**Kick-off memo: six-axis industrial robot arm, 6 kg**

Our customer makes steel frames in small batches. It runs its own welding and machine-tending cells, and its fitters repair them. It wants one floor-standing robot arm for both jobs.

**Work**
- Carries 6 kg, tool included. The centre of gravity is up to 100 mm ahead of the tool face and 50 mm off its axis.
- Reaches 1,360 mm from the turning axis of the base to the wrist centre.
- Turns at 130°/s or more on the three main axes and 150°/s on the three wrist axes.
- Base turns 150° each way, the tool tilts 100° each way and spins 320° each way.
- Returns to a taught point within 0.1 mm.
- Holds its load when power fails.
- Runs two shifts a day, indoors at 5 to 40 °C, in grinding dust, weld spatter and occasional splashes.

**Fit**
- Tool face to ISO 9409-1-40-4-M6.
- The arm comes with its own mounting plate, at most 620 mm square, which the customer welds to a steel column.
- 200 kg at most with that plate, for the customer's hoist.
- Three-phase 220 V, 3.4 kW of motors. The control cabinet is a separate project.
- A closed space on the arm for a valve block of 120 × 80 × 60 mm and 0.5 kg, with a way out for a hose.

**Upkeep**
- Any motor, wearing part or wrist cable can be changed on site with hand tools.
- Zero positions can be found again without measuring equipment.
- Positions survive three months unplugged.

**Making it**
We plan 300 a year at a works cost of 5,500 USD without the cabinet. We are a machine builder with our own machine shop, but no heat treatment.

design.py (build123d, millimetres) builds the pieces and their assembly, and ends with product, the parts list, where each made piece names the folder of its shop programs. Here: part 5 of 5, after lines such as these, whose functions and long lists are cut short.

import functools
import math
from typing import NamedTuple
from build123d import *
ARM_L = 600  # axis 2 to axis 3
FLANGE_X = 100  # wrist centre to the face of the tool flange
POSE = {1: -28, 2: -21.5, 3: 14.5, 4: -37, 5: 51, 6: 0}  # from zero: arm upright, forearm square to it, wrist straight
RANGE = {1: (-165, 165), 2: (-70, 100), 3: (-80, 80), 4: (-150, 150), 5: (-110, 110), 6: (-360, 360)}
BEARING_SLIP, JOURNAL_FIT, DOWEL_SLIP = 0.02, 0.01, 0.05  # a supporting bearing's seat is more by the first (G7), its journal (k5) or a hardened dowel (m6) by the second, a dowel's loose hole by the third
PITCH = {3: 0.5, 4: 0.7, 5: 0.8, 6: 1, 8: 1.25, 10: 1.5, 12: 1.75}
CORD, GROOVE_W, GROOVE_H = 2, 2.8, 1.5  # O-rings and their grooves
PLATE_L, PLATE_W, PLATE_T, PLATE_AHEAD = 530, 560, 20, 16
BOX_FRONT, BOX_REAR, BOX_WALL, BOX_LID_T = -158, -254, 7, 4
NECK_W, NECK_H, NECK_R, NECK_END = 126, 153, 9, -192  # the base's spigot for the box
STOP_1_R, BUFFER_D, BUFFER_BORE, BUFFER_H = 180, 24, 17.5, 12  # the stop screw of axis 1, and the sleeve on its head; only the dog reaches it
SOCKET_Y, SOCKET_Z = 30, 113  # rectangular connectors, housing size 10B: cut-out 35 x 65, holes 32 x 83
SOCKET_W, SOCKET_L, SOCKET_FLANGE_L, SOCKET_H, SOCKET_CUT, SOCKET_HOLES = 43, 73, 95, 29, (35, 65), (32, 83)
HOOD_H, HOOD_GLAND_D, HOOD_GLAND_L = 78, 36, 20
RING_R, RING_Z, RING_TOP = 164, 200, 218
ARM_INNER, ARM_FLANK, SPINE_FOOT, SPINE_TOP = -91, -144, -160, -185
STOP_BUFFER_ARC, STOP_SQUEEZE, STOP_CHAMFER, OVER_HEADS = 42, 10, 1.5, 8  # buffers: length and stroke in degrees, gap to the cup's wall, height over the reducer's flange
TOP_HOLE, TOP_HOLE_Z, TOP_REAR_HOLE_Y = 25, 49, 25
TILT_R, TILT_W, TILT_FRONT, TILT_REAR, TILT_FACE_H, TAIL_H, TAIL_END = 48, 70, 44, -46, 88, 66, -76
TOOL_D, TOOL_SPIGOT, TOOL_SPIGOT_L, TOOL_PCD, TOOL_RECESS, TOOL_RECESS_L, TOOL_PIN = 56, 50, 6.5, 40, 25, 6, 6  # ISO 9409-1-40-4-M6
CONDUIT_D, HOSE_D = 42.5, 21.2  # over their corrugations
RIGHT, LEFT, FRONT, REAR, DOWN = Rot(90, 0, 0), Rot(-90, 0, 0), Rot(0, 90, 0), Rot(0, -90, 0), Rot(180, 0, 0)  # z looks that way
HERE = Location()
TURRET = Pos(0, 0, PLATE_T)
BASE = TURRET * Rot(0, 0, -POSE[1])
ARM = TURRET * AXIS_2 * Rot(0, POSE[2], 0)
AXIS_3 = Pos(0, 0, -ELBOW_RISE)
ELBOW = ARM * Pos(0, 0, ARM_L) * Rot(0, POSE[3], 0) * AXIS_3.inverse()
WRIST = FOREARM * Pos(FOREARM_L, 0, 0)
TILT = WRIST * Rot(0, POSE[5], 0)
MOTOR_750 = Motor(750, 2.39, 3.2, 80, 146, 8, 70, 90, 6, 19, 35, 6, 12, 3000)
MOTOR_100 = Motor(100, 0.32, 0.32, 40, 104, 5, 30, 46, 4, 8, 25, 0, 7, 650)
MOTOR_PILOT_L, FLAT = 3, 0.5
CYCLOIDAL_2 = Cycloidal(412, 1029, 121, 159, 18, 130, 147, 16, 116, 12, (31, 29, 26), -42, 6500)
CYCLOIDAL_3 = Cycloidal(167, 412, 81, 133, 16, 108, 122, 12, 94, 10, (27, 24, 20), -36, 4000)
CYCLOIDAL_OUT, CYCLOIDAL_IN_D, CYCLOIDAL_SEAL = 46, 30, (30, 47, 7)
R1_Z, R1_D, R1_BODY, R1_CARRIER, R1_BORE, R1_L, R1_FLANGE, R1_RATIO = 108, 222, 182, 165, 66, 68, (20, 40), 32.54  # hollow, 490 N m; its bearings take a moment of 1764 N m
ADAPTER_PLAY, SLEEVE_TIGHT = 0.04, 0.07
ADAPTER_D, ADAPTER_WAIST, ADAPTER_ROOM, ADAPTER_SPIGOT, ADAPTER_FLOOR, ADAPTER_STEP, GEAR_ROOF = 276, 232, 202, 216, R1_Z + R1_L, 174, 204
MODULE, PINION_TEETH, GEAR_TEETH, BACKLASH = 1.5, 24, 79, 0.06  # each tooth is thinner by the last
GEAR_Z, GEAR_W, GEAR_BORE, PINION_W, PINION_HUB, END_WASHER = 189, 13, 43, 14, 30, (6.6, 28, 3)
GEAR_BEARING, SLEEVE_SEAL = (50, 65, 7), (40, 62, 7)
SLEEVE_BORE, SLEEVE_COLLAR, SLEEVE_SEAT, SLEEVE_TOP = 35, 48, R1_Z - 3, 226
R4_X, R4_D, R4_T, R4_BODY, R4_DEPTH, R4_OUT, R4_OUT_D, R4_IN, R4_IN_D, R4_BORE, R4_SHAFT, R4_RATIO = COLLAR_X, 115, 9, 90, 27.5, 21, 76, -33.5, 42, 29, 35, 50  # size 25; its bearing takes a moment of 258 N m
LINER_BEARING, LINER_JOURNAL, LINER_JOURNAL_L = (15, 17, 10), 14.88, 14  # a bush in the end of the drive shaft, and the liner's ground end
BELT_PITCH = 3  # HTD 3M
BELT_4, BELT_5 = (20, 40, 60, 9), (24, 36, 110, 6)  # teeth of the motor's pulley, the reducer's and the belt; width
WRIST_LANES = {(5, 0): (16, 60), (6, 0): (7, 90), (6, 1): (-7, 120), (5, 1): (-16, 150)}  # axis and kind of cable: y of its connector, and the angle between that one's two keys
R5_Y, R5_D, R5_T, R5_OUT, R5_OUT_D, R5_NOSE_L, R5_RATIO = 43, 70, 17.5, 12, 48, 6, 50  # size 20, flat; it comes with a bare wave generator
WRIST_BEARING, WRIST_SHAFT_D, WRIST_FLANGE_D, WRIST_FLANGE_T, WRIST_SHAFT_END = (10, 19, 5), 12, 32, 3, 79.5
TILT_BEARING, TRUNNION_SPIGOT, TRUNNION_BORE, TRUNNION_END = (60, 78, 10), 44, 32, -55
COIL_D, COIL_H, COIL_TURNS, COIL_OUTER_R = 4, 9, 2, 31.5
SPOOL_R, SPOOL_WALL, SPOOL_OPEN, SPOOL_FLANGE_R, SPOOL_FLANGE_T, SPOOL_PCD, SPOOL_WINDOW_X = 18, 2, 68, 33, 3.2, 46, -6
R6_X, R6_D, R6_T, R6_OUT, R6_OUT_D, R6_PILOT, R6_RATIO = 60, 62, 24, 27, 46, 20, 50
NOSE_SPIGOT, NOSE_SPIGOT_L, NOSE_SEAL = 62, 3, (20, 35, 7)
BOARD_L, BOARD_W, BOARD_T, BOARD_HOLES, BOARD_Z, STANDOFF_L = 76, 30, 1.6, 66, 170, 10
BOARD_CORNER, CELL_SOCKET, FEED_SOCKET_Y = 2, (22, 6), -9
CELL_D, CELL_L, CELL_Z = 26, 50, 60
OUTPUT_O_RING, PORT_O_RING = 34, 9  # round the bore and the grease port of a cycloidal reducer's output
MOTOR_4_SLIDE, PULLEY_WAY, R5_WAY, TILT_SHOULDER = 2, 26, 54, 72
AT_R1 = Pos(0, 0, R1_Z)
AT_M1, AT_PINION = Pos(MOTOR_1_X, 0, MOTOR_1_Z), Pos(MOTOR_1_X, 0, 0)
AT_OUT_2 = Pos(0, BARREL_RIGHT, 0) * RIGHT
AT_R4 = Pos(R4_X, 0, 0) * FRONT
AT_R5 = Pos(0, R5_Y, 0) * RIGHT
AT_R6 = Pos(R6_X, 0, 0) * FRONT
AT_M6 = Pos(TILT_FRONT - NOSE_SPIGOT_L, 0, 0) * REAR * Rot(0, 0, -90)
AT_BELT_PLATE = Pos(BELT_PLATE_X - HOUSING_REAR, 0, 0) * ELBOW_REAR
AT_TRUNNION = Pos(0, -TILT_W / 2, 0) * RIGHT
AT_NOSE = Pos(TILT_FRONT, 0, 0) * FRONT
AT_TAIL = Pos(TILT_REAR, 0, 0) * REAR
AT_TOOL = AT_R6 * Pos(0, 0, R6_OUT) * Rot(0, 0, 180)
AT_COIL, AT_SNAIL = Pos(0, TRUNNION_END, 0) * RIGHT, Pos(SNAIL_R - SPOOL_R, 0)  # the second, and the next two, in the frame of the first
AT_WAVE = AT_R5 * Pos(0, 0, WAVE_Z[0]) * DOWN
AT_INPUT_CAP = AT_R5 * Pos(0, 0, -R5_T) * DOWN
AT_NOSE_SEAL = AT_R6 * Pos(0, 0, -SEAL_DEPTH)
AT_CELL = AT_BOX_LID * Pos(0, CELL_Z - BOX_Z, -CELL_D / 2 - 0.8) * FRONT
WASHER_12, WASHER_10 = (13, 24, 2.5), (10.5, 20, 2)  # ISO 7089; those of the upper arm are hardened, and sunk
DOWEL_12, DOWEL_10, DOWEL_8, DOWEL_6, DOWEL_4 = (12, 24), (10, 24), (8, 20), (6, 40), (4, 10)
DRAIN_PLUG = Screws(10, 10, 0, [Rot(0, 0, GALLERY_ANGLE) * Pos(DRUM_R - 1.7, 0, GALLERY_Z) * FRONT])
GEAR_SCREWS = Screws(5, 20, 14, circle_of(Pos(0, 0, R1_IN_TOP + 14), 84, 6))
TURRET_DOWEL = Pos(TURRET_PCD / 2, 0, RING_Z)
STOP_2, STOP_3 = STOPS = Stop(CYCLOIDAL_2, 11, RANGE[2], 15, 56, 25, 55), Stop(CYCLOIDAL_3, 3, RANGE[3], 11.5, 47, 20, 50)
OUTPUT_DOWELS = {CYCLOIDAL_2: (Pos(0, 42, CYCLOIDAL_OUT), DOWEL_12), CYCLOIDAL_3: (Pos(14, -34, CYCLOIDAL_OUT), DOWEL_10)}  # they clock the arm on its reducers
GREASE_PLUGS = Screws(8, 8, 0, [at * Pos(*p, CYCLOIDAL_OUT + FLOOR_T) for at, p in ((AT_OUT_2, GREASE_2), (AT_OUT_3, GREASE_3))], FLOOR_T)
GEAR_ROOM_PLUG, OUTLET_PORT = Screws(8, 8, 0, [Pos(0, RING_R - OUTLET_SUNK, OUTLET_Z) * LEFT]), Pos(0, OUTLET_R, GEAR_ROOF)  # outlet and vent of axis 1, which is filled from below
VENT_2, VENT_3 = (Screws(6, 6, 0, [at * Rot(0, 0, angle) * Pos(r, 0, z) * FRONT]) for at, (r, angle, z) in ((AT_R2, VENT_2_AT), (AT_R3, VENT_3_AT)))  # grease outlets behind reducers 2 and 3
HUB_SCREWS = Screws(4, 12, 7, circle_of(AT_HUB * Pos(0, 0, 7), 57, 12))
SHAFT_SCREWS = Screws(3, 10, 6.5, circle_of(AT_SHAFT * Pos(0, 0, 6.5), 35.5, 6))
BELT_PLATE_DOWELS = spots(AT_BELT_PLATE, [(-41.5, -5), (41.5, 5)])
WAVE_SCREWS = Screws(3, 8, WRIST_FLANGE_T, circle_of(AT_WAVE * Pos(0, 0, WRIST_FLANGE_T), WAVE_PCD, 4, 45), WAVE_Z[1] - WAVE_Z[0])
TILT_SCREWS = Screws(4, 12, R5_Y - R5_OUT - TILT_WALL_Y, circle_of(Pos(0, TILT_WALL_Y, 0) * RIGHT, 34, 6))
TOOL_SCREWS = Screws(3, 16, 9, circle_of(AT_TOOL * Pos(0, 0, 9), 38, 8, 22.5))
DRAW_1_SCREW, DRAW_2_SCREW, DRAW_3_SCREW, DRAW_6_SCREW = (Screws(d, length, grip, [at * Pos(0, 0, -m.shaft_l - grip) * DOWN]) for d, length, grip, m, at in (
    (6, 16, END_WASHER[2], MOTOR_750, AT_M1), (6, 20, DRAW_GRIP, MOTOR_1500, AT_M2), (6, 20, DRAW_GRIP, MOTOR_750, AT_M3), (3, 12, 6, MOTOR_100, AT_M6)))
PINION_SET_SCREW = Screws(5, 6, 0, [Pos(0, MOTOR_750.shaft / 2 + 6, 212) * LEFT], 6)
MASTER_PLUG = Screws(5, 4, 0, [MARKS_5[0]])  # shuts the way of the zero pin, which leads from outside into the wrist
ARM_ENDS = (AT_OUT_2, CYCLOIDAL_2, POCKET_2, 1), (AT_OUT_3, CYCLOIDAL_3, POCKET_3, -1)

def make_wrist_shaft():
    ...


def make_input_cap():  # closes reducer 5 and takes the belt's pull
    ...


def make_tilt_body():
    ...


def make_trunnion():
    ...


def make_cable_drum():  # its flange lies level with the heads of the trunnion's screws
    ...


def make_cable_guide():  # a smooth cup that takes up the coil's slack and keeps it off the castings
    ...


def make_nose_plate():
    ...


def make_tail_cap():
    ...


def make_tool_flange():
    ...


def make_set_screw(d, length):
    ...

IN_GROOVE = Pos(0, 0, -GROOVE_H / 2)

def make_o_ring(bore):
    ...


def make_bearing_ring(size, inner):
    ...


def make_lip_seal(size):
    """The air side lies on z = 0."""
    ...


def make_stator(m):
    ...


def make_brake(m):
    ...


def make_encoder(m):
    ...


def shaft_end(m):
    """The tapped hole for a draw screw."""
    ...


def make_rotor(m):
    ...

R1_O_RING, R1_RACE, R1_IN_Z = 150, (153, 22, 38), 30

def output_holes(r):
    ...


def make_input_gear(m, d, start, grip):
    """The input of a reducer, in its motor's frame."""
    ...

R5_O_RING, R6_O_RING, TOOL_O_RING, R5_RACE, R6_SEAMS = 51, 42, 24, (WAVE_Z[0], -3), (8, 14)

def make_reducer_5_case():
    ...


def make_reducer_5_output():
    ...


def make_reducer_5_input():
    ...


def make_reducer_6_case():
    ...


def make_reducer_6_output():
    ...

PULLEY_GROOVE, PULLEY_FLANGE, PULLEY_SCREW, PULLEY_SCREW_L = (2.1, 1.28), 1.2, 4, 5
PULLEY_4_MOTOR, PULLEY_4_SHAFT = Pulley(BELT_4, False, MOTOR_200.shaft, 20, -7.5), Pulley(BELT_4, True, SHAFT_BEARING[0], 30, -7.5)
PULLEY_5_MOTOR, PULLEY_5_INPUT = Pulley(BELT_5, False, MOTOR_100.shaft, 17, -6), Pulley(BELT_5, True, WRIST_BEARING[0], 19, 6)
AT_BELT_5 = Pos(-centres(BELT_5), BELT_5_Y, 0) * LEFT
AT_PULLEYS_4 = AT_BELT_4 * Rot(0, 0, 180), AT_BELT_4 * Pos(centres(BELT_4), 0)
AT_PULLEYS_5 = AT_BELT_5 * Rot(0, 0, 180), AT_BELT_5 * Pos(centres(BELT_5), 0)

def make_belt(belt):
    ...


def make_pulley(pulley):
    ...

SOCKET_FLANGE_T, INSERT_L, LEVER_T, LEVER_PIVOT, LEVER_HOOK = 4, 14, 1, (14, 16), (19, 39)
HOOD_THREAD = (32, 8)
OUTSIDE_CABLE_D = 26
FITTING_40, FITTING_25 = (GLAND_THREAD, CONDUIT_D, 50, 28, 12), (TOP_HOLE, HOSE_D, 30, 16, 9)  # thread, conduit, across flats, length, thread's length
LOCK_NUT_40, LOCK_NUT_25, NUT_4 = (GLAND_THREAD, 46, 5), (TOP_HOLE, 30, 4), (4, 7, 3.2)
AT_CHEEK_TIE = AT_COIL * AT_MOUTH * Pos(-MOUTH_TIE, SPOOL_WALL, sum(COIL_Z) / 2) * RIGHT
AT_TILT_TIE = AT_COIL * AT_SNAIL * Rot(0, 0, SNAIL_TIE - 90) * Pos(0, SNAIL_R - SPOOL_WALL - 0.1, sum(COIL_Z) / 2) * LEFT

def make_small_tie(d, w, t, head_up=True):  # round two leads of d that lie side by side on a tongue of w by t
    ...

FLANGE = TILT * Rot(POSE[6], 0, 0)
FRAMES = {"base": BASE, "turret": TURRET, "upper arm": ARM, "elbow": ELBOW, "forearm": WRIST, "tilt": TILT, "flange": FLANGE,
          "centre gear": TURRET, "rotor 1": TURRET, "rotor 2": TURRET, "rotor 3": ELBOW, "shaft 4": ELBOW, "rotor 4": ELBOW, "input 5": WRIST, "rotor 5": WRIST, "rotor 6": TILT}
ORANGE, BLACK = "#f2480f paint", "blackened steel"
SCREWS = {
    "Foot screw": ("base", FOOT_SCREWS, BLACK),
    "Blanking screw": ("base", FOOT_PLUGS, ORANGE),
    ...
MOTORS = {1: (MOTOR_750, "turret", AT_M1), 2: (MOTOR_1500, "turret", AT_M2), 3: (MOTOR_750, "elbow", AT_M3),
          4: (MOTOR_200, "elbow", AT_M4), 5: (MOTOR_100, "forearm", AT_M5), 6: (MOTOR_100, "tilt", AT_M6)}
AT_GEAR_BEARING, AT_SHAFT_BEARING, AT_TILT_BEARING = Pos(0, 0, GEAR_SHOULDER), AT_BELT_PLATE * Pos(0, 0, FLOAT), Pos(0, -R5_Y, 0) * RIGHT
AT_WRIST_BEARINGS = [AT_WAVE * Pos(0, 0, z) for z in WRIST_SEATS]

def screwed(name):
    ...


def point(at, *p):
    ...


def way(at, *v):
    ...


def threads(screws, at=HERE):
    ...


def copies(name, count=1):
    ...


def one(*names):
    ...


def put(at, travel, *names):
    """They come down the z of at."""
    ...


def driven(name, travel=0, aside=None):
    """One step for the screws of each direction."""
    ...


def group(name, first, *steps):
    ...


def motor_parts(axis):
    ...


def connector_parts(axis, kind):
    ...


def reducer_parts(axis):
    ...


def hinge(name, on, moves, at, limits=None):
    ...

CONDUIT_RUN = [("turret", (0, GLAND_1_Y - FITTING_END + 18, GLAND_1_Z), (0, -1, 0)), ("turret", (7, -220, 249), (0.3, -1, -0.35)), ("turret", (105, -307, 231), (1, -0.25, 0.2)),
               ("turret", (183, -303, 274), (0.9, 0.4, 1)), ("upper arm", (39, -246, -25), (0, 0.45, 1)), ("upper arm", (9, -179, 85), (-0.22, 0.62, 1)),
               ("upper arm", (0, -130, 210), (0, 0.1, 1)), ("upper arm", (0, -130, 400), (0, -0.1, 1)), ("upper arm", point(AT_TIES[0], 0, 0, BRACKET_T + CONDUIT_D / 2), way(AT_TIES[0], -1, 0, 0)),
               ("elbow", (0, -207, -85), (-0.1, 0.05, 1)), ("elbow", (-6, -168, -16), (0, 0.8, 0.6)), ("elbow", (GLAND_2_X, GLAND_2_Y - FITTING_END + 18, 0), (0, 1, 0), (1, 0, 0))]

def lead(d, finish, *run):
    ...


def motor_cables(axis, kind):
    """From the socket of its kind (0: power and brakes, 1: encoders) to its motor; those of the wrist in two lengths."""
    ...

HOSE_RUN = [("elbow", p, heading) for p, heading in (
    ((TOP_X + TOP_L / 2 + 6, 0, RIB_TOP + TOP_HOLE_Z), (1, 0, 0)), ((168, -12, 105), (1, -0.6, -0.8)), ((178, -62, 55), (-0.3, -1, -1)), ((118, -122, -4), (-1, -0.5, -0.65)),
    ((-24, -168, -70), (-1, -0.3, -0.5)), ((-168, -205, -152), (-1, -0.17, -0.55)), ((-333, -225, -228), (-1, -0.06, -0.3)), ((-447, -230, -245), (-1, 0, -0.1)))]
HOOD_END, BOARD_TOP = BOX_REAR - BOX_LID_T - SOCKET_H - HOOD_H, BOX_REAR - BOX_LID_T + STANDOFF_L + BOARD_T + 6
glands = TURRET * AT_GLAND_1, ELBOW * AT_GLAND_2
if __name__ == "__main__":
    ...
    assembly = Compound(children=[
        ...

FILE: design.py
        WRIST * AT_PULLEYS_5[1] * make_pulley(PULLEY_5_INPUT),  # Wrist pulley-1
        *[frame * at * pulley.screw * make_set_screw(PULLEY_SCREW, PULLEY_SCREW_L) for frame, at, pulley in zip((ELBOW, ELBOW, WRIST, WRIST), AT_PULLEYS_4 + AT_PULLEYS_5, (PULLEY_4_MOTOR, PULLEY_4_SHAFT, PULLEY_5_MOTOR, PULLEY_5_INPUT))],  # Pulley set screw
        WRIST * AT_BELT_5 * make_belt(BELT_5),  # Belt 5-1
        WRIST * AT_R5 * make_reducer_5_case(),  # Reducer 5 case-1
        TILT * AT_R5 * make_reducer_5_output(),  # Reducer 5 output-1
        WRIST * AT_R5 * make_reducer_5_input(),  # Reducer 5 input-1
        WRIST * AT_WAVE * make_wrist_shaft(),  # Wrist shaft-1
        *[WRIST * at * make_bearing_ring(WRIST_BEARING, True) for at in AT_WRIST_BEARINGS],  # Wrist bearing inner ring
        *[WRIST * at * make_bearing_ring(WRIST_BEARING, False) for at in AT_WRIST_BEARINGS],  # Wrist bearing outer ring
        WRIST * AT_INPUT_CAP * IN_GROOVE * make_o_ring(R5_O_RING),  # Reducer 5 O-ring-1
        WRIST * AT_INPUT_CAP * make_input_cap(),  # Input cap-1
        WRIST * AT_TILT_BEARING * make_bearing_ring(TILT_BEARING, False),  # Tilt bearing outer ring-1
        TILT * AT_TILT_BEARING * make_bearing_ring(TILT_BEARING, True),  # Tilt bearing inner ring-1
        TILT * AT_TRUNNION * make_trunnion(),  # Trunnion-1
        TILT * AT_COIL * make_cable_drum(),  # Cable drum-1
        TILT * AT_TILT_TIE * make_small_tie(COIL_D, COIL_H, SPOOL_WALL, False),  # Tilt tie-1
        WRIST * AT_COIL * make_cable_guide(),  # Cable guide-1
        WRIST * AT_CHEEK_TIE * make_small_tie(COIL_D, COIL_H, SPOOL_WALL),  # Cheek tie-1
        TILT * make_tilt_body(),  # Tilt body-1
        TILT * AT_NOSE * make_nose_plate(),  # Nose plate-1
        TILT * AT_NOSE_SEAL * make_lip_seal(NOSE_SEAL),  # Nose seal-1
        TILT * AT_R6 * DOWN * IN_GROOVE * make_o_ring(R6_O_RING),  # Reducer 6 O-ring-1
        FLANGE * AT_TOOL * IN_GROOVE * make_o_ring(TOOL_O_RING),  # Flange O-ring-1
        TILT * AT_TAIL * make_tail_cap(),  # Tail cap-1
        TILT * AT_M6 * make_stator(MOTOR_100),  # Motor 6 stator-1
        TILT * AT_M6 * make_brake(MOTOR_100),  # Motor 6 brake-1
        TILT * AT_M6 * make_encoder(MOTOR_100),  # Motor 6 encoder-1
        TILT * AT_M6 * make_rotor(MOTOR_100),  # Motor 6 rotor-1
        TILT * AT_R6 * make_reducer_6_case(),  # Reducer 6 case-1
        FLANGE * AT_R6 * make_reducer_6_output(),  # Reducer 6 output-1
        TILT * AT_M6 * make_input_gear(MOTOR_100, R6_PILOT, -9, DRAW_6_SCREW.grip),  # Reducer 6 input-1
        FLANGE * AT_TOOL * make_tool_flange(),  # Tool flange-1
        *screwed("Foot screw"),  # Foot screw
        *screwed("Blanking screw"),  # Blanking screw
        *screwed("Carrier screw"),  # Carrier screw
        *screwed("Box screw"),  # Box screw
        *screwed("Connector plate screw"),  # Connector plate screw
        *screwed("Socket screw"),  # Socket screw
        *screwed("Base stop screw"),  # Base stop screw
        *screwed("Earth screw"),  # Earth screw
        *screwed("Board screw"),  # Board screw

        *screwed("Clip screw"),  # Clip screw
        *screwed("Harness bracket screw"),  # Harness bracket screw
        *screwed("Gear screw"),  # Gear screw
        *screwed("Adapter screw"),  # Adapter screw
        *screwed("Turret screw"),  # Turret screw
        *screwed("Turret tie bracket screw"),  # Turret tie bracket screw
        *screwed("Motor 1 screw"),  # Motor 1 screw
        *screwed("Turret cover screw"),  # Turret cover screw
        *screwed("Turret gland screw"),  # Turret gland screw
        *screwed("Reducer 2 screw"),  # Reducer 2 screw
        *screwed("Shoulder stop screw"),  # Shoulder stop screw
        *screwed("Motor 2 screw"),  # Motor 2 screw
        *screwed("Shoulder cap screw"),  # Shoulder cap screw
        *screwed("Draw screw 1"),  # Draw screw 1
        *screwed("Draw screw 2"),  # Draw screw 2
        *screwed("Shoulder screw"),  # Shoulder screw
        *screwed("Elbow screw"),  # Elbow screw
        *screwed("Bracket screw"),  # Bracket screw
        *screwed("Reducer 3 screw"),  # Reducer 3 screw
        *screwed("Elbow stop screw"),  # Elbow stop screw
        *screwed("Motor 3 screw"),  # Motor 3 screw
        *screwed("Elbow cap screw"),  # Elbow cap screw
        *screwed("Elbow gland screw"),  # Elbow gland screw
        *screwed("Reducer 4 screw"),  # Reducer 4 screw
        *screwed("Belt plate screw"),  # Belt plate screw
        *screwed("Motor 4 screw"),  # Motor 4 screw
        *screwed("Shaft guard screw"),  # Shaft guard screw
        *screwed("Rear cover screw"),  # Rear cover screw
        *screwed("Hatch screw"),  # Hatch screw
        *screwed("Top box screw"),  # Top box screw
        *screwed("Lid screw"),  # Lid screw
        *screwed("Draw screw 3"),  # Draw screw 3
        *screwed("Drive shaft screw"),  # Drive shaft screw
        *screwed("Hub screw"),  # Hub screw
        *screwed("Liner holder screw"),  # Liner holder screw
        *screwed("Tube screw"),  # Tube screw
        *screwed("Fork screw"),  # Fork screw
        *screwed("Fork tie bracket screw"),  # Fork tie bracket screw
        *screwed("Reducer 5 screw"),  # Reducer 5 screw
        *screwed("Wave generator screw"),  # Wave generator screw
        *screwed("Motor plate screw"),  # Motor plate screw
        *screwed("Motor 5 screw"),  # Motor 5 screw
        *screwed("Cheek screw"),  # Cheek screw
        *screwed("Short cheek screw"),  # Short cheek screw
        *screwed("Tilt body screw"),  # Tilt body screw
        *screwed("Trunnion screw"),  # Trunnion screw
        *screwed("Cable drum screw"),  # Cable drum screw
        *screwed("Cable guide screw"),  # Cable guide screw
        *screwed("Nose screw"),  # Nose screw
        *screwed("Motor 6 screw"),  # Motor 6 screw
        *screwed("Reducer 6 screw"),  # Reducer 6 screw
        *screwed("Tail screw"),  # Tail screw
        *screwed("Draw screw 6"),  # Draw screw 6
        *screwed("Flange screw"),  # Flange screw
    ])

    def made(name, material, finish):
        return {name: {"folder": name.lower().replace(" ", "_"), "material": material, "finish": finish}}

    def bought(name, what, finish, material=None, grams=None, **more):
        return {name: {"bought": what, "finish": finish, **({"material": material, "grams": grams} if material else {}), **more}}

    def motor(axis):
        m = MOTORS[axis][0]
        what = f"AC servo motor {m.side} frame, 220 V {m.watts} W, {m.torque} N m at 3000 rpm, with 24 V brake {m.brake} N m and 17-bit absolute encoder" + ", shaft with oil seal" * (axis == 1)
        stator, brake, encoder, rotor = motor_parts(axis)
        return (bought(stator, what, "black paint", "steel", round(0.56 * m.grams)) | bought(brake, what, "dark grey paint", "steel", round(0.2 * m.grams))
                | bought(encoder, what, "black plastic", "PBT", round(0.04 * m.grams)) | bought(rotor, what, "steel", "steel", round(0.2 * m.grams), threads=threads(shaft_end(m))))

    def reducer(axis, what, grams, case=None, output=None, driver=None, finish="steel", shares=(0.43, 0.535, 0.035)):
        pieces = {}
        for name, share, holes in zip(reducer_parts(axis), shares, (case, output, driver)):
            pieces |= bought(name, what, finish if "case" in name else "steel", "steel", round(share * grams), **({"threads": holes} if holes else {}))
        return pieces

    def bearing(name, what, grams):
        return bought(f"{name} inner ring", what, "ground steel", "bearing steel", round(0.4 * grams)) | bought(f"{name} outer ring", what, "ground steel", "bearing steel", round(0.6 * grams))

    def seal(name, size, grams):
        return bought(name, "rotary shaft seal {} x {} x {}, type A, nbr".format(*size), "black rubber", "rubber", grams)

    def o_ring(name, bore):
        return bought(name, f"ORING {bore}x{CORD}", "black rubber")

    def pulley(name, p, grams):
        hole = {"male": False, "d": PULLEY_SCREW, "pitch": PITCH[PULLEY_SCREW], "from": point(p.screw, 0, 0, FLAT - PULLEY_SCREW_L), "to": point(p.screw, 0, 0, (p.hub - p.bore) / 2 + FLAT - PULLEY_SCREW_L)}
        return bought(name, f"timing pulley HTD 3M, {p.belt[p.large]} teeth, {p.belt[3]} mm belt, bore {p.bore}", "aluminium", "aluminium 6061", grams, threads=[hole])

    def belt(name, b, grams):
        return bought(name, f"timing belt HTD 3M, 3 mm pitch, {b[3]} wide, endless, {b[2] * BELT_PITCH} long, {b[2]} teeth", "black rubber", "rubber", grams, flexible=True)

    def fitting(name, nut, size, nut_size, grams):
        thread = {"d": size[0], "pitch": 1.5, "from": [0, 0, 0]}
        return (bought(name, f"conduit fitting M{size[0]}x1.5 for corrugated conduit AD {size[1]}", "black plastic", "PA6", grams, threads=[{"male": True, **thread, "to": [0, 0, -size[4]]}])
                | bought(nut, f"hex lock nut M{size[0]}x1.5, {nut_size[1]} across flats, {nut_size[2]} high", "nickel", "brass", round(grams * 0.6), threads=[{"male": False, **thread, "to": [0, 0, nut_size[2]]}]))

    def cycloidal(r):
        return f"cycloidal reducer {r.rated} N m, {r.ratio}:1, with main bearings, pin holes and input gear"

    def connector(kind, insert):
        what = f"heavy-duty connector set, size 10B, {insert}, with coding pins: panel socket with two levers, top entry plug with gland"
        thread = {"d": HOOD_THREAD[0], "pitch": 1.5, "from": [0, 0, SOCKET_H + HOOD_H], "to": [0, 0, SOCKET_H + HOOD_H - HOOD_THREAD[1]]}
        return (bought(f"{kind} socket", what, "#6c7470 paint", "aluminium", 190) | bought(f"{kind} socket levers", what, "zinc steel", "steel", 50)
                | bought(f"{kind} plug hood", what, "#6c7470 paint", "aluminium", 260, threads=[{"male": False, **thread}]) | bought(f"{kind} plug gland", what, "nickel", "brass", 70, threads=[{"male": True, **thread}]))

    def wrist_connector(axis, kind):
        what = f"slim in-line crimp connector set for narrow ducts, 7 poles, 5 A 250 V, latched, keys {WRIST_LANES[axis, kind][1]} degrees apart: socket and plug"
        socket, plug = connector_parts(axis, kind)
        return bought(socket, what, "white plastic", "PBT", 2) | bought(plug, what, "white plastic", "PBT", 1)

    def buffer(name, stop, grams):
        return bought(name, "polyurethane buffer pad 60 Shore D, {:g} x {:g}, {:.0f} long".format(*stop.buffer, math.radians(STOP_BUFFER_ARC) * stop.reducer.pcd / 2), "black rubber", "TPU", grams)

    pieces = {}
    for entry in (
        made("Mounting plate", "mild steel S235", "black paint"), made("Base", "cast iron", ORANGE), made("Cable sleeve", "steel C45", "steel"),
        made("Connector box", "aluminium A356", ORANGE), made("Connector plate", "mild steel S235", ORANGE), made("Battery board", "FR4", "green plastic"),
        made("Harness bracket", "mild steel S235", "zinc steel"), made("Tie bracket", "mild steel S235", "zinc steel"),
        made("Shoulder stop", "steel C45", "zinc steel"), made("Elbow stop", "steel C45", "zinc steel"),
        made("Adapter ring", "cast iron", "cast iron"), made("Centre gear", "alloy steel 42CrMo4", "steel"), made("Pinion", "alloy steel 42CrMo4", "steel"),
        made("Turret", "cast iron", ORANGE), made("Turret cover", "aluminium A356", ORANGE), made("Shoulder cap", "aluminium A356", ORANGE), made("Gland plate", "aluminium 6061-T6", ORANGE),
        made("Upper arm", "aluminium A356", ORANGE), made("Conduit bracket", "mild steel S235", ORANGE),
        made("Elbow housing", "aluminium A356", ORANGE), made("Elbow cap", "aluminium A356", ORANGE), made("Rear cover", "aluminium A356", ORANGE), made("Hatch", "aluminium 5052-H32", ORANGE),
        made("Top box tray", "steel DC01", ORANGE), made("Top box lid", "steel DC01", ORANGE), made("Belt plate", "aluminium 6061-T6", "aluminium"), made("Drive shaft", "steel C45", "steel"),
        made("Collar ring", "aluminium 6061-T6", ORANGE), made("Forearm hub", "steel C45", ORANGE), made("Liner tube", "stainless steel 304", "stainless steel"), made("Forearm tube", "aluminium A356", ORANGE),
        made("Wrist fork", "aluminium A356", ORANGE), made("Cheek cover", "aluminium A356", ORANGE), made("Motor plate", "mild steel S235", "zinc steel"),
        made("Tilt body", "aluminium A356", ORANGE), made("Trunnion", "steel C45", "steel"), made("Nose plate", "aluminium 6061-T6", ORANGE), made("Tail cap", "aluminium 6061-T6", ORANGE),
        made("Liner holder", "aluminium 6061-T6", "aluminium"), *[made(name, "PA12", "black plastic") for name in ("Shaft guard", "Cable drum", "Cable guide")],
        made("Wrist shaft", "steel C45", "steel"), made("Input cap", "aluminium 6061-T6", "aluminium"), made("Tool flange", "stainless steel 304", "stainless steel"),
        *[motor(axis) for axis in MOTORS],
        reducer(1, f"hollow cycloidal reducer 490 N m, {R1_RATIO}:1, with main bearings", 14600, None, None, threads(GEAR_SCREWS, AT_R1)),
        reducer(2, cycloidal(CYCLOIDAL_2), CYCLOIDAL_2.grams, output=threads(output_holes(CYCLOIDAL_2))),
        reducer(3, cycloidal(CYCLOIDAL_3), CYCLOIDAL_3.grams, output=threads(output_holes(CYCLOIDAL_3))),
        reducer(4, f"strain wave reducer size 25, {R4_RATIO}:1, 39 N m, hollow shaft, sealed, with crossed roller bearing", 2040, None, threads(HUB_SCREWS, AT_R4), threads(SHAFT_SCREWS, AT_R4), ORANGE, (0.64, 0.29, 0.07)),
        reducer(5, f"strain wave reducer size 20, {R5_RATIO}:1, 17 N m, flat, with crossed roller bearing and bare wave generator", 520, None, threads(TILT_SCREWS, AT_R5), threads(WAVE_SCREWS, AT_R5), shares=(0.57, 0.35, 0.08)),
        reducer(6, f"strain wave reducer size 17, {R6_RATIO}:1, 11 N m, flat, with crossed roller bearing and bare wave generator", 480, output=threads(TOOL_SCREWS, AT_R6), finish=ORANGE),
        bearing("Gear bearing", "deep groove ball bearing 6810-C3, 50 x 65 x 7", 52), bearing("Shaft bearing", "deep groove ball bearing 6804-2RS-C3, 20 x 32 x 7", 18),
        bearing("Tilt bearing", "deep groove ball bearing 6812-2RS-C3, 60 x 78 x 10", 104), bearing("Wrist bearing", "deep groove ball bearing 6800-2RS, 10 x 19 x 5", 5.6),
        seal("Sleeve seal", SLEEVE_SEAL, 26), seal("Input seal", CYCLOIDAL_SEAL, 16), seal("Nose seal", NOSE_SEAL, 9),
        o_ring("Carrier O-ring", R1_O_RING), o_ring("Case O-ring", R1_BODY), o_ring("Turret O-ring", ADAPTER_SPIGOT), o_ring("Motor O-ring", MOTOR_750.pilot),
        o_ring("Reducer 2 O-ring", CYCLOIDAL_2.pilot), o_ring("Reducer 3 O-ring", CYCLOIDAL_3.pilot), o_ring("Output O-ring", OUTPUT_O_RING), o_ring("Port O-ring", PORT_O_RING),
        o_ring("Reducer 5 O-ring", R5_O_RING), o_ring("Reducer 6 O-ring", R6_O_RING), o_ring("Flange O-ring", TOOL_O_RING),
        pulley("Motor 4 pulley", PULLEY_4_MOTOR, 11), pulley("Shaft pulley", PULLEY_4_SHAFT, 35), pulley("Motor 5 pulley", PULLEY_5_MOTOR, 11), pulley("Wrist pulley", PULLEY_5_INPUT, 25),
        belt("Belt 4", BELT_4, 4), belt("Belt 5", BELT_5, 5),
        fitting("Conduit fitting", "Conduit nut", FITTING_40, LOCK_NUT_40, 42), fitting("Hose fitting", "Hose nut", FITTING_25, LOCK_NUT_25, 12),
        bought("Blanking plug", f"blanking plug M{TOP_HOLE}x1.5, hexagon head, {FITTING_25[2]} across flats", "black plastic", "PA6", 8,
               threads=[{"male": True, "d": TOP_HOLE, "pitch": 1.5, "from": [0, 0, 0], "to": [0, 0, -FITTING_25[4]]}]),
        connector("Power", "modular male insert, 3 x 40 A + 4 x 10 A, 8 x 16 A and 12 x 10 A + earth, 400 V"), connector("Encoder", "female insert, 42 poles + earth, 10 A 250 V"),
        *[wrist_connector(*cable) for cable in WRIST_LANES],
        bought("Sleeve bush", f"barbed end bush for a {SLEEVE_BORE} mm bore, TPE", "black rubber", "TPE", 1), bought("Cover sealant", "neutral cure silicone sealant, a bead", "black rubber", "silicone", 3),
        bought("Liner bush", "barbed end bush for a 14 mm bore, TPE", "black rubber", "TPE", 0.3), bought("Liner bearing", "wrapped composite bush {} x {} x {}".format(*LINER_BEARING), "steel", "steel", 3.5),
        bought("Cable insert", "slit multi-hole sealing insert for M40, 8 cables, TPE", "black rubber", "TPE", 10),
        bought("Encoder cell", "lithium thionyl chloride primary cell ER26500, 3.6 V 8.5 Ah, with leads and plug", "purple plastic", "steel", 55),
        bought("Cell clip", "P-clip 26 mm, band 12 wide, steel, M3", "zinc steel", "steel", 9), bought("Earth lug", "uninsulated cable lug for 2.5 mm2, eye 5.3", "tin", "copper", 1),
        bought("Stop buffer", f"polyurethane buffer sleeve {BUFFER_D} x {BUFFER_BORE} x {BUFFER_H}", "#f2480f plastic", "TPU", 2),
        buffer("Shoulder buffer", STOP_2, 30), buffer("Elbow buffer", STOP_3, 14),
        bought("Cable tie", "cable tie 4.8 x 250, nylon, 220 N", "black plastic", "PA6", 2, flexible=True),
        *[bought(name, "cable tie 4.8 x 200, nylon, 220 N", "black plastic", "PA6", 1, flexible=True) for name in ("Base tie", "Turret tie", "Wrist tie")],
        *[bought(name, "cable tie 2.5 x 100, nylon, 80 N", "black plastic", "PA6", 0.3, flexible=True) for name in ("Socket tie", "Lead tie", "Cheek tie", "Tilt tie")],
        *[bought(name, "hardened washer ISO 7089, {} x {} x {}, 300 HV".format(*size), ORANGE, "steel", grams) for name, size, grams in (("Shoulder washer", WASHER_12, 6), ("Elbow washer", WASHER_10, 3.6))],
        bought("Pinion washer", "shaft end washer {} x {} x {}, steel".format(*END_WASHER), BLACK, "steel", 14), bought("Motor 4 nut", "ISO4032 M4", "zinc steel"),
        bought("Foot washer", "ISO7089 M12", BLACK), bought("Standoff", f"STANDOFF M3x{STANDOFF_L}", "zinc steel"), bought("Lid nut", "CLINCH M3", "zinc steel"),
        *[bought(f"{name} dowel", "ISO2338 {}x{}".format(*size), "steel") for name, size in (("Foot", DOWEL_8), ("Turret", DOWEL_10), ("Shoulder", DOWEL_12), ("Elbow", DOWEL_10), ("Belt plate", DOWEL_4), ("Tube", DOWEL_4))],
        bought("Stop dowel", "hardened dowel pin {} m6 x {}, steel, ISO 8734".format(*DOWEL_6), "ground steel", "steel", 9), bought("Drain plug", "ISO4026 M{}x{}".format(*DRAIN_PLUG), ORANGE),
        bought("Pinion set screw", "ISO4026 M{}x{}".format(*PINION_SET_SCREW), BLACK), bought("Pulley set screw", f"ISO4026 M{PULLEY_SCREW}x{PULLEY_SCREW_L}", BLACK),
        bought("Grease plug", "ISO4026 M{}x{}".format(*GREASE_PLUGS), ORANGE), bought("Gear room plug", "ISO4026 M{}x{}".format(*GEAR_ROOM_PLUG), ORANGE), bought("Vent plug", "ISO4026 M{}x{}".format(*VENT_2), ORANGE),
        bought("Zero hole plug", "ISO4026 M{}x{}".format(*MASTER_PLUG), BLACK),
        *[bought(name, f"ISO{7380 if s.button else 4762} M{s.d}x{s.length}", finish) for name, (_, s, finish) in SCREWS.items()],
    ):
        pieces |= entry

    wrist_connectors = [connector_parts(*cable) for cable in WRIST_LANES]
    shelf_ties = copies("Socket tie", 2) + copies("Lead tie", 2)
    bodies = {
        "base": one("Mounting plate", "Base", "Reducer 1 output"),
        "turret": one("Turret", "Reducer 1 case", "Case O-ring", "Adapter ring", "Turret dowel", "Turret O-ring", "Gear bearing outer ring", "Sleeve seal", "Motor O-ring", "Turret cover", "Gland plate",
                      "Conduit fitting", "Conduit nut", "Input seal", "Reducer 2 O-ring", "Reducer 2 case", "Shoulder cap", "Tie bracket", "Turret tie", "Vent plug", "Gear room plug",
                      "Cover sealant", "Shoulder stop", "Stop dowel", "Stop dowel-2", *motor_parts(1)[:3], *motor_parts(2)[:3]),
        "upper arm": one("Upper arm", "Reducer 2 output", "Reducer 3 output", "Conduit bracket", *copies("Grease plug", 2), *copies("Cable tie", 2),
                         *copies("Output O-ring", 2), *copies("Port O-ring", 2), *copies("Shoulder washer", 6), *copies("Elbow washer", 6),
                         "Shoulder dowel", "Elbow dowel", *copies("Shoulder buffer", 2), *copies("Elbow buffer", 2)),
        "elbow": one("Elbow housing", "Reducer 3 case", "Reducer 3 O-ring", "Input seal-2", "Gland plate-2", "Conduit fitting-2", "Conduit nut-2", "Elbow cap", "Reducer 4 case", "Shaft bearing outer ring",
                     "Belt plate", "Belt 4", "Rear cover", "Hatch", "Top box tray", "Top box lid", "Hose fitting", "Hose nut", "Hose nut-2", "Blanking plug", "Collar ring", *copies("Belt plate dowel", 2), *copies("Lid nut", 4),
                     "Shaft guard", *sum(wrist_connectors, []), *shelf_ties, *copies("Motor 4 nut", 4), "Vent plug-2", "Cable insert", "Elbow stop", "Stop dowel-3", "Stop dowel-4", *motor_parts(3)[:3], *motor_parts(4)[:3]),
        "forearm": one("Forearm tube", "Reducer 4 output", "Forearm hub", "Liner holder", "Liner tube", *copies("Liner bush", 2), "Wrist fork", "Zero hole plug", "Motor plate", "Belt 5", "Reducer 5 case", "Tilt bearing outer ring",
                       "Tie bracket-2", "Wrist tie", "Cable guide", "Cheek tie", "Input cap", "Reducer 5 O-ring", "Wrist bearing outer ring-2", *copies("Tube dowel", 2), *copies("Cheek cover", 2), *motor_parts(5)[:3]),
        "tilt": one("Tilt body", "Reducer 5 output", "Tilt bearing inner ring", "Trunnion", "Nose plate", "Tail cap", "Reducer 6 case", "Wrist bearing outer ring",
                    "Cable drum", "Tilt tie", "Nose seal", "Reducer 6 O-ring", *motor_parts(6)[:3]),
        "flange": one("Tool flange", "Reducer 6 output", "Flange O-ring"),
        "centre gear": one("Centre gear", "Reducer 1 input", "Gear bearing inner ring"),
        "rotor 1": one("Motor 1 rotor", "Pinion", "Pinion set screw", "Pinion washer"),
        "rotor 2": one("Motor 2 rotor", "Reducer 2 input"),
        "rotor 3": one("Motor 3 rotor", "Reducer 3 input"),
        "shaft 4": one("Drive shaft", "Reducer 4 input", "Shaft bearing inner ring", "Liner bearing", "Shaft pulley", "Pulley set screw-2"),
        "rotor 4": one("Motor 4 rotor", "Motor 4 pulley", "Pulley set screw"),
        "input 5": one("Reducer 5 input", "Wrist shaft", *copies("Wrist bearing inner ring", 2), "Wrist pulley", "Pulley set screw-4"),
        "rotor 5": one("Motor 5 rotor", "Motor 5 pulley", "Pulley set screw-3"),
        "rotor 6": one("Motor 6 rotor", "Reducer 6 input"),
    }
    for name, (body, _, _) in SCREWS.items():
        bodies[body] += copies(name)

    AXES = {1: TURRET, 2: ARM * LEFT, 3: ELBOW * AXIS_3 * LEFT, 4: ELBOW * AT_R4, 5: WRIST * LEFT, 6: TILT * AT_R6}
    LINKS = "base", "turret", "upper arm", "elbow", "forearm", "tilt", "flange"
    RATINGS = {1: (204, 612, 163), 2: (412, 1029, 149), 3: (155, 412, 223), 4: (25, 56, 169), 5: (17, 39, 270), 6: (11, 23, 398)}  # N m rated and peak, degrees a second
    rear, right, left = ELBOW * REAR, TURRET * RIGHT, TURRET * LEFT
    wrist_left, wrist_right, box = WRIST * LEFT, WRIST * RIGHT, BASE * REAR

    def gland(k, at, screws, *more):
        return [group(f"gland {k}", [f"Gland plate-{k}"], put(at, 20, f"Conduit fitting-{k}"), put(at * DOWN, 20, f"Conduit nut-{k}"), *more), put(at, 30, f"@gland {k}"), *driven(screws)]

    product = {
        "name": "Six-axis industrial robot arm",
        "yearly": 300,
        "pieces": pieces,
        "bodies": bodies,
        "joins": [[*one(a, b), how] for a, b, how in (
            ("Cable sleeve", "Base", "press"), ("Turret dowel", "Adapter ring", "press"), ("Sleeve seal", "Turret", "press"), ("Input seal", "Turret", "press"), ("Input seal-2", "Elbow housing", "press"),
            ("Nose seal", "Nose plate", "press"), ("Gear bearing inner ring", "Centre gear", "press"), ("Shaft bearing inner ring", "Drive shaft", "press"), ("Tilt bearing inner ring", "Trunnion", "press"),
            ("Shoulder dowel", "Reducer 2 output", "press"), ("Elbow dowel", "Reducer 3 output", "press"), ("Cover sealant", "Turret cover", "glue"),
            ("Liner tube", "Liner holder", "glue"), ("Liner bush", "Liner tube", "press"), ("Liner bush-2", "Liner holder", "press"), ("Liner bearing", "Drive shaft", "press"), ("Encoder cell", "Cell clip", "clamp"),
            ("Cable insert", "Conduit fitting-2", "press"), ("Base tie", "Harness bracket", "tie"), ("Turret tie", "Tie bracket", "tie"), ("Wrist tie", "Tie bracket-2", "tie"),
            ("Tilt tie", "Cable drum", "tie"), ("Cheek tie", "Cable guide", "tie"), *[(c, "Shaft guard", "tie") for c in shelf_ties], *[(shelf_ties[k // 2], socket, "tie") for k, (socket, _) in enumerate(wrist_connectors)],
            ("Stop buffer", "Base stop screw", "press"), *[(c, "Upper arm", "glue") for c in copies("Shoulder buffer", 2) + copies("Elbow buffer", 2)],
            *[(c, "Turret" if k < 2 else "Elbow housing", "press") for k, c in enumerate(copies("Stop dowel", 4))],
            *[(c, on, "press") for name, on in (("Foot dowel", "Mounting plate"), ("Tube dowel", "Forearm tube"), ("Sleeve bush", "Cable sleeve"), ("Wrist bearing inner ring", "Wrist shaft")) for c in copies(name, 2)],
            *[(c, "Conduit bracket", "tie") for c in copies("Cable tie", 2)], *[(c, "Elbow housing", "press") for c in copies("Belt plate dowel", 2)],
            *[(c, "Connector plate", "press") for c in copies("Standoff", 2)], *[(c, "Top box lid", "press") for c in copies("Lid nut", 4)])],
        "joints": [
            *[hinge(f"axis {k}", LINKS[k - 1], LINKS[k], at, [limit - POSE[k] for limit in RANGE[k]]) for k, at in AXES.items()],
            hinge("centre gear", "turret", "centre gear", TURRET * AT_GEAR_BEARING), hinge("shaft 4", "elbow", "shaft 4", ELBOW * AT_R4), hinge("input 5", "forearm", "input 5", WRIST * Pos(0, R5_Y, 0) * LEFT),
            *[hinge(f"rotor {k}", body, f"rotor {k}", FRAMES[body] * at * (DOWN if k > 4 else HERE)) for k, (_, body, at) in MOTORS.items()],
        ],
        "couples": [
            {"follows": "centre gear", "drive": "axis 1", "ratio": -R1_RATIO, "between": one("Reducer 1 input", "Reducer 1 output"), "unit": True},
            {"follows": "rotor 1", "drive": "centre gear", "ratio": -GEAR_TEETH / PINION_TEETH, "between": one("Pinion", "Centre gear")},
            {"follows": "rotor 2", "drive": "axis 2", "ratio": CYCLOIDAL_2.ratio, "between": one("Reducer 2 input", "Reducer 2 output"), "unit": True},
            {"follows": "rotor 3", "drive": "axis 3", "ratio": -CYCLOIDAL_3.ratio, "between": one("Reducer 3 input", "Reducer 3 output"), "unit": True},
            {"follows": "shaft 4", "drive": "axis 4", "ratio": -R4_RATIO, "between": one("Reducer 4 input", "Reducer 4 output"), "unit": True},
            {"follows": "rotor 4", "drive": "shaft 4", "between": one("Motor 4 pulley", "Shaft pulley"), "belt": "Belt 4-1"},
            {"follows": "input 5", "drive": "axis 5", "ratio": -R5_RATIO, "between": one("Reducer 5 input", "Reducer 5 output"), "unit": True},
            {"follows": "rotor 5", "drive": "input 5", "between": one("Motor 5 pulley", "Wrist pulley"), "belt": "Belt 5-1"},
            {"follows": "rotor 6", "drive": "axis 6", "ratio": -R6_RATIO, "between": one("Reducer 6 input", "Reducer 6 output"), "unit": True},
        ],
        "drives": [{"joint": f"axis {k}", "by": one(f"Motor {k} stator", f"Motor {k} rotor"), "rated": rated, "peak": peak, "speed": speed, "brake": True} for k, (rated, peak, speed) in RATINGS.items()],
        "tools": [{"on": "Tool flange-1", "at": point(FLANGE, FLANGE_X, 0, 0), "payload_kg": 6}],
        # The controller's cabinet holds the fuses, the six servo drivers, the brake relays, the contactor and the stop button, which cuts the drivers' supply.
        # Power socket: 3 phases of 220 V and earth from each driver, three times the rated current at peak. Motor 2: 8.2 A on 40 A poles and 1.5 mm2; motors 1 and 3: 4.2 A on 16 A poles and 0.75 mm2;
        # motor 4: 1.6 A, motors 5 and 6: 1.1 A, on 10 A poles and 0.3 mm2 (0.15 in motor 6's thin cable). Earth goes to each motor and to the lug on the base.
        # Power socket, brakes: 24 V, switched by one relay each, with a common return; 0.9 A on axis 2, 0.45 A on axes 1 and 3, 0.3 A on the others, in the same screened cable as the phases.
        # Encoder socket: 5 V 0.15 A and an RS-485 pair from each driver. The 3.6 V of the cell, 0.1 mA an encoder, joins each encoder cable there, through a fuse and a diode on the battery board.
        # Each cable of motors 5 and 6 goes on through a coded connector on the shaft guard: 3 phases, earth, brake pair and screen, or supply, backup and data pairs and screen.
        "cables": [
            *[cable for axis in MOTORS for kind in (0, 1) for cable in motor_cables(axis, kind)],
            lead(CONDUIT_D, "black plastic", *CONDUIT_RUN),
            lead(HOSE_D, "black plastic", *HOSE_RUN),  # for the tool's lines
            *[lead(OUTSIDE_CABLE_D, "black rubber", ("base", (HOOD_END + 30, y, SOCKET_Z), (-1, 0, 0)), ("base", (HOOD_END - 35, y, SOCKET_Z), (-1, 0, 0)),
                   ("base", (HOOD_END - 135, y - 10, 55), (-1, -0.2, -1.1)), ("base", (HOOD_END - 240, y - 40, OUTSIDE_CABLE_D / 2 - PLATE_T), (-1, -0.3, 0))) for y in (-SOCKET_Y, SOCKET_Y)],
            *[lead(1.6, colour, ("base", (AT_CELL.position.X, side * CELL_L / 2, CELL_Z), (0, side, 0)), ("base", (-228, side * 52, 90), (0, 0, 1)), ("base", (-226, side * 50, 150), (0, 0, 1)),
                   ("base", (-228, 22 + side * 12, 172), (0.3 * side, -side, 0)), ("base", (BOARD_TOP, CELL_SOCKET[0] + side, BOARD_Z + CELL_SOCKET[1]), (-1, 0, 0))) for side, colour in ((1, "red rubber"), (-1, "black rubber"))],
            lead(4, "grey rubber", ("base", (BOARD_TOP, 0, BOARD_Z + FEED_SOCKET_Y), (1, 0, 0)), ("base", (-222, -12, 152), (0, -0.6, -1)), ("base", (BOX_REAR - BOX_LID_T + INSERT_L, -SOCKET_Y + 8, 136), (-1, 0, 0))),
            lead(3.5, "yellow rubber", ("base", (BOX_REAR - BOX_LID_T + INSERT_L, SOCKET_Y, 142), (1, 0, 0)), ("base", (-170, 28, 148), (1, -0.1, 0.1)), ("base", (-151, 6, 151), (0, -1, 0.1)),  # slack, to draw out the plate
                 ("base", (-171, -17, 155), (-1, -0.1, 0.2)), ("base", (-202, -10, 170), (-0.3, 0.8, 0.7)), ("base", (NECK_END - 2.5, 20, 183.5), (0, 1, 0))),
        ],
        "order": [
            {"put": one("Mounting plate")}, put(BASE, 20, *copies("Foot dowel", 2)), put(BASE, 40, "Base"), put(BASE, 20, *copies("Foot washer", 4)), *driven("Foot screw"), *driven("Blanking screw"),
            put(BASE * DRAIN_PLUG.seats[0], 15, "Drain plug"), group("sleeve", ["Cable sleeve"], put(DOWN, 10, "Sleeve bush")), put(BASE, 130, "@sleeve"), put(BASE, 130, "Carrier O-ring"),
            group("reducer 1", reducer_parts(1), put(BASE, 30, "Case O-ring"), put(BASE, 30, "Adapter ring"), *driven("Adapter screw"), put(BASE, 20, "Turret dowel")),
            put(BASE, 130, "@reducer 1"), *driven("Carrier screw"),
            group("centre gear", ["Centre gear"], put(BASE, 15, "Gear bearing inner ring", "Gear bearing outer ring")), put(BASE, 60, "@centre gear"), *driven("Gear screw"), put(BASE, 40, "Turret O-ring"),
            group("turret", ["Turret"], put(DOWN, 30, "Sleeve seal"), put(left, 150, "Input seal"), put(TURRET * VENT_2.seats[0], 10, "Vent plug"), put(left, 12, "Gear room plug")),
            put(BASE, 40, "@turret"), *driven("Turret screw"), put(BASE, 90, "Sleeve bush-2"), put(BASE, 90, "Tie bracket"), *driven("Turret tie bracket screw"),
            put(BASE, 100, "Motor O-ring"), group("motor 1", motor_parts(1), put(DOWN, 40, "Pinion"), put(DOWN, 10, "Pinion washer"), *driven("Draw screw 1"), put(left, 12, "Pinion set screw")),
            put(BASE, 140, "@motor 1"), *driven("Motor 1 screw"),
            # Reducers 2 and 3 get their dowels on the bench, with the back of the output on the anvil.
            group("reducer 2", reducer_parts(2), put(right, 15, "Shoulder dowel")),
            put(right, 10, "Reducer 2 O-ring"), put(right, 50, "@reducer 2"), put(right, 45, "Stop dowel", "Stop dowel-2"), *driven("Reducer 2 screw"), put(right, 30, "Shoulder stop"), *driven("Shoulder stop screw"),
            put(left, 200, *motor_parts(2)), *driven("Motor 2 screw"), *driven("Draw screw 2"), put(right, 15, "Output O-ring", "Port O-ring"),
            group("arm", ["Upper arm"], put(left, 50, *copies("Shoulder buffer", 2), *copies("Elbow buffer", 2))), put(right, 60, "@arm"), put(right, 35, *copies("Shoulder washer", 6)), *driven("Shoulder screw"),
            group("reducer 3", reducer_parts(3), put(right, 15, "Elbow dowel")),
            group("elbow", ["Elbow housing"], put(left, 160, "Input seal-2"), put(ELBOW * VENT_3.seats[0], 10, "Vent plug-2"), put(right, 10, "Reducer 3 O-ring"), put(right, 45, "@reducer 3"),
                  put(right, 45, "Stop dowel-3", "Stop dowel-4"), *driven("Reducer 3 screw"), put(right, 30, "Elbow stop"), *driven("Elbow stop screw"),
                  put(left, 190, *motor_parts(3)), *driven("Motor 3 screw"), *driven("Draw screw 3"), put(right, 15, "Output O-ring-2", "Port O-ring-2"), put(rear, 30, *copies("Belt plate dowel", 2))),
            put(left, 60, "@elbow"), *[put(right, 35, washer) for washer in copies("Elbow washer", 6)], *driven("Elbow screw"), put(right, 40, *copies("Grease plug", 2)),
            group("reducer 4", reducer_parts(4), put(rear, 10, "Drive shaft"), *driven("Drive shaft screw")),
            put(AXES[4], 240, "@reducer 4"), put(AXES[4], 15, "Collar ring"), *driven("Reducer 4 screw"),
            # The harness comes with its plugs. It is drawn through sleeve, conduit and glands before these are screwed on, and motors 1 to 3 are plugged; the wrist's four sockets hang out of the open rear.
            *gland(2, glands[1], "Elbow gland screw", put(glands[1] * DOWN, 20, "Cable insert")), *gland(1, glands[0], "Turret gland screw"), {"put": one("Turret tie"), "in_place": "tied"},
            group("belt plate", ["Belt plate"], put(AXES[4], 35, *motor_parts(4)), *driven("Motor 4 screw"), put(AXES[4], 110, *copies("Motor 4 nut", 4)), put(AXES[4], 150, "Shaft guard"), *driven("Shaft guard screw")),
            # Motor 4's encoder is plugged outside, while the plate is still 130 short of its seat, and its power through the hatch; their cables' loops take up that way.
            put(rear, 190, "@belt plate"), *driven("Belt plate screw"), put(rear, 40, "Shaft bearing inner ring", "Shaft bearing outer ring"),

            put(rear, 30, "Motor 4 pulley", "Shaft pulley"), put(ELBOW * DOWN, 10, "Pulley set screw"), put(ELBOW, 16, "Pulley set screw-2"),
            {"put": one("Belt 4"), "in_place": "wound"},  # each belt goes on together with its large pulley, and is then tensioned by sliding its motor
            group("liner", ["Liner holder"], put(rear, 45, "Liner tube"), put(AXES[4], 10, "Liner bush-2")),
            put(AXES[4], 15, "Forearm hub"), *driven("Hub screw"), put(AXES[4], 250, "@liner"), *driven("Liner holder screw"), put(rear, 15, "Liner bearing"), put(rear, 10, "Liner bush"),
            group("tube", ["Forearm tube"], put(rear, 10, "Tube dowel"), put(AXES[4], 10, "Tube dowel-2")), put(AXES[4], 10, "@tube"), *driven("Tube screw", aside=True),
            group("fork", ["Wrist fork"], put(rear, 25, "Tie bracket-2"), *driven("Fork tie bracket screw")), put(AXES[4], 10, "@fork"), *driven("Fork screw", aside=True),
            group("wrist shaft", ["Wrist shaft"], put(wrist_right, 10, "Wrist bearing inner ring", "Wrist bearing outer ring"), put(wrist_left, 25, "Wrist bearing inner ring-2", "Wrist bearing outer ring-2")),
            group("reducer 5", reducer_parts(5), put(wrist_left, 35, "@wrist shaft"), *driven("Wave generator screw"), put(wrist_left, 25, "Reducer 5 O-ring"), put(wrist_left, 25, "Input cap")),
            put(WRIST * FRONT, 120, "Tilt body"), put(wrist_left, 40, "@reducer 5"), *driven("Reducer 5 screw"), *driven("Tilt body screw"),
            group("motor 5", ["Motor plate"], put(wrist_right, 30, *motor_parts(5)), *driven("Motor 5 screw", 105), put(wrist_left, 25, "Motor 5 pulley"), put(WRIST * REAR, 8, "Pulley set screw-3")),
            put(wrist_left, 125, "@motor 5"), *driven("Motor plate screw"), put(wrist_left, 20, "Wrist pulley"), put(WRIST * FRONT, 8, "Pulley set screw-4"), {"put": one("Belt 5"), "in_place": "wound"},
            group("nose", ["Nose plate"], put(TILT * REAR, 30, *motor_parts(6)), *driven("Motor 6 screw", 105), put(AXES[6], 20, "Nose seal"), put(AXES[6], 10, "Reducer 6 O-ring"),
                  put(AXES[6], 20, *reducer_parts(6)), *driven("Reducer 6 screw"), *driven("Draw screw 6")),
            put(AXES[6], 120, "@nose"), *driven("Nose screw"), put(AXES[6], 10, "Flange O-ring"), put(AXES[6], 10, "Tool flange"), *driven("Flange screw"),
            # Motor 6 is plugged now: its encoder at the open tail, its power through the trunnion's empty seat. Both cables leave by that seat; trunnion, drum and guide go over their slim ends.
            # The coil is tied at two marks on their jackets, and a stepped plug centres the guide on the drum while it is screwed down.
            put(TILT * REAR, 22, "Tail cap"), *driven("Tail screw"),
            group("trunnion", ["Trunnion"], put(wrist_left, 30, "Tilt bearing inner ring", "Tilt bearing outer ring")), put(wrist_right, 40, "@trunnion"), *driven("Trunnion screw"),
            put(wrist_right, 15, "Cable drum"), *driven("Cable drum screw"), {"put": one("Tilt tie"), "in_place": "tied"}, put(wrist_right, 30, "Cable guide"), *driven("Cable guide screw"),
            # Motor 5 is plugged through the right cheek. A draw wire takes the four slim plugs back through tube and liner, one after the other; they are mated behind the elbow and laid on the shelf.
            *[{"put": one(*parts), "path": [[4 * c for c in way(ELBOW)], [45 * c for c in way(rear)]]} for parts in wrist_connectors],
            {"put": one("Cheek tie", "Wrist tie", *shelf_ties), "in_place": "tied"},
            # Axes 1 to 3 are filled from below until grease comes out on top: axis 2 with the arm upright, axis 3 with the arm at -70 and the elbow at -65 degrees.
            # A tenth is then drawn off for air, and the plugs go back after a warm run.
            # The axes are set to their zero marks, the zero pin's hole is plugged, and the covers are closed on liquid gasket.
            put(wrist_left, 20, "Zero hole plug"), put(wrist_left, 30, "Cheek cover"), put(wrist_right, 30, "Cheek cover-2"), *driven("Cheek screw"), *driven("Short cheek screw"),
            put(rear, 10, "Hatch"), *driven("Hatch screw"), put(rear, 35, "Rear cover"), *driven("Rear cover screw"), put(left, 20, "Elbow cap"), *driven("Elbow cap screw"),
            put(right, 50, "Conduit bracket"), *driven("Bracket screw"), {"put": copies("Cable tie", 2), "in_place": "tied"},
            put(ELBOW, 10, "Top box tray"), *driven("Top box screw"),
            group("lid", ["Top box lid"], put(left, 5, "Lid nut", "Lid nut-2"), put(right, 5, "Lid nut-3", "Lid nut-4"), put(AXES[4], 15, "Hose fitting"), put(rear, 15, "Hose nut"),
                  put(rear, 15, "Blanking plug"), put(AXES[4], 15, "Hose nut-2")),
            put(ELBOW, 95, "@lid"), *driven("Lid screw"),
            put(left, 55, "Shoulder cap"), *driven("Shoulder cap screw"), put(BASE, 80, "Turret cover"), *driven("Turret cover screw", 170), {"put": one("Cover sealant"), "in_place": "poured"},
            put(box, 10, "Earth lug"), *driven("Earth screw"), put(box, 40, "Connector box"), *driven("Box screw"), *driven("Base stop screw"), put(BASE, 15, "Stop buffer"),
            group("cell", ["Cell clip"], put(BASE * LEFT, 40, "Encoder cell")),
            group("connector plate", ["Connector plate"], put(box, 15, *copies("Standoff", 2)), put(BASE * FRONT, 10, "Battery board"), *driven("Board screw"), put(BASE * FRONT, 10, "@cell"), *driven("Clip screw"),
                  *[put(box, 20, *[f"{kind} {part}" for part in ("socket", "socket levers", "plug hood", "plug gland")]) for kind in ("Power", "Encoder")], *driven("Socket screw", 140),
                  put(BASE * FRONT, 20, "Harness bracket"), *driven("Harness bracket screw"), {"put": one("Base tie"), "in_place": "tied"}),
            put(box, 100, "@connector plate"), *driven("Connector plate screw"),
        ],
        "show": [
            {"move": {"axis 1": -40, "axis 2": 55, "axis 3": -5, "axis 4": 37, "axis 5": 0}, "seconds": 1.4},
            {"move": {"axis 6": 360}, "seconds": 0.9},
            {"move": {"axis 1": 40, "axis 2": 10, "axis 3": -35, "axis 4": 110, "axis 5": -80, "axis 6": 0}, "seconds": 1.3},
            {"move": {"axis 1": 130, "axis 2": 65, "axis 3": -10, "axis 4": 37, "axis 5": -6, "axis 6": -180}, "seconds": 1.3},
            {"move": {f"axis {k}": 0 for k in AXES}, "seconds": 1.5},
        ],
        "tolerances": {
            "Turret": {"datums": [[RING_R - 10, 0, RING_Z], [ADAPTER_SPIGOT / 2, 0, GEAR_ROOF - 1]],
                       "features": [{"at": [0, 0, GEAR_ROOF - 1], "d": ADAPTER_SPIGOT, "size": "H7"}, {"at": point(TURRET_DOWEL, 0, 0, 5), "position": 0.04},
                                    # The gears' centre distance, to 0.035 each way:
                                    {"at": [0, 0, GEAR_ROOF + 3], "d": GEAR_BEARING[1] + BEARING_SLIP, "size": "H7", "position": 0.03},
                                    {"at": point(AT_M1, 0, 0, -3), "d": MOTOR_750.pilot, "size": "H7", "position": 0.04}]},
            "Adapter ring": {"datums": [[ADAPTER_D / 2 - 3, 0, RING_Z], [(ADAPTER_SPIGOT - ADAPTER_PLAY) / 2, 0, RING_Z + 1]],
                             "features": [{"at": [0, 0, RING_Z + 1], "d": ADAPTER_SPIGOT - ADAPTER_PLAY, "size": "js6"}, {"at": point(TURRET_DOWEL, 0, 0, -5), "position": 0.04}]},
            "Elbow housing": {"features": [{"at": point(at, 0, 0, -2), "position": 0.03} for at in BELT_PLATE_DOWELS]},
            "Belt plate": {"features": [{"at": point(AT_BELT_PLATE.inverse() * at, 0, 0, 2), "position": 0.03} for at in BELT_PLATE_DOWELS]},
            "Upper arm": {"datums": [[0, ARM_INNER, ARM_L / 2], point(AT_OUT_2, CYCLOIDAL_2.output / 2, 0, CYCLOIDAL_OUT - 2)],
                          "features": [*[{"at": point(at, 0, 0, CYCLOIDAL_OUT - 2), "d": r.output, "size": "H7", **more} for (at, r, _, _), more in zip(ARM_ENDS, ({}, {"position": 0.06}))],
                                       *[{"at": point(at * OUTPUT_DOWELS[r][0], 0, 0, 5), "position": 0.06} for at, r, _, _ in ARM_ENDS]]},
            "Wrist fork": {"datums": [[0, R5_Y, R5_D / 2 - 1], [R5_WAY / 2, R5_Y - 3, 0]],
                           "features": [{"at": [0, R5_Y - 3, 0], "d": R5_WAY, "size": "H7"}, {"at": [0, -R5_Y - 5, 0], "d": TILT_BEARING[1] + BEARING_SLIP, "size": "H7", "position": 0.02}]},
            "Tilt body": {"datums": [[0, R5_Y - R5_OUT, R5_OUT_D / 2 - 2], [R5_OUT_D / 2, TILT_W / 2 - 2, 0]],
                          "features": [{"at": [0, TILT_W / 2 - 2, 0], "d": R5_OUT_D, "size": "H7"}, {"at": [0, 3 - TILT_W / 2, 0], "d": TRUNNION_SPIGOT, "size": "H7", "position": 0.02}]},
        },
        "stands": False,
        "mounted": one("Mounting plate"),
        "spec": {"grams": 180000, "volts": 220, "watts": 3400, "mates": [["Tool flange-1", f"PCD {TOOL_PCD}"]]},
    }
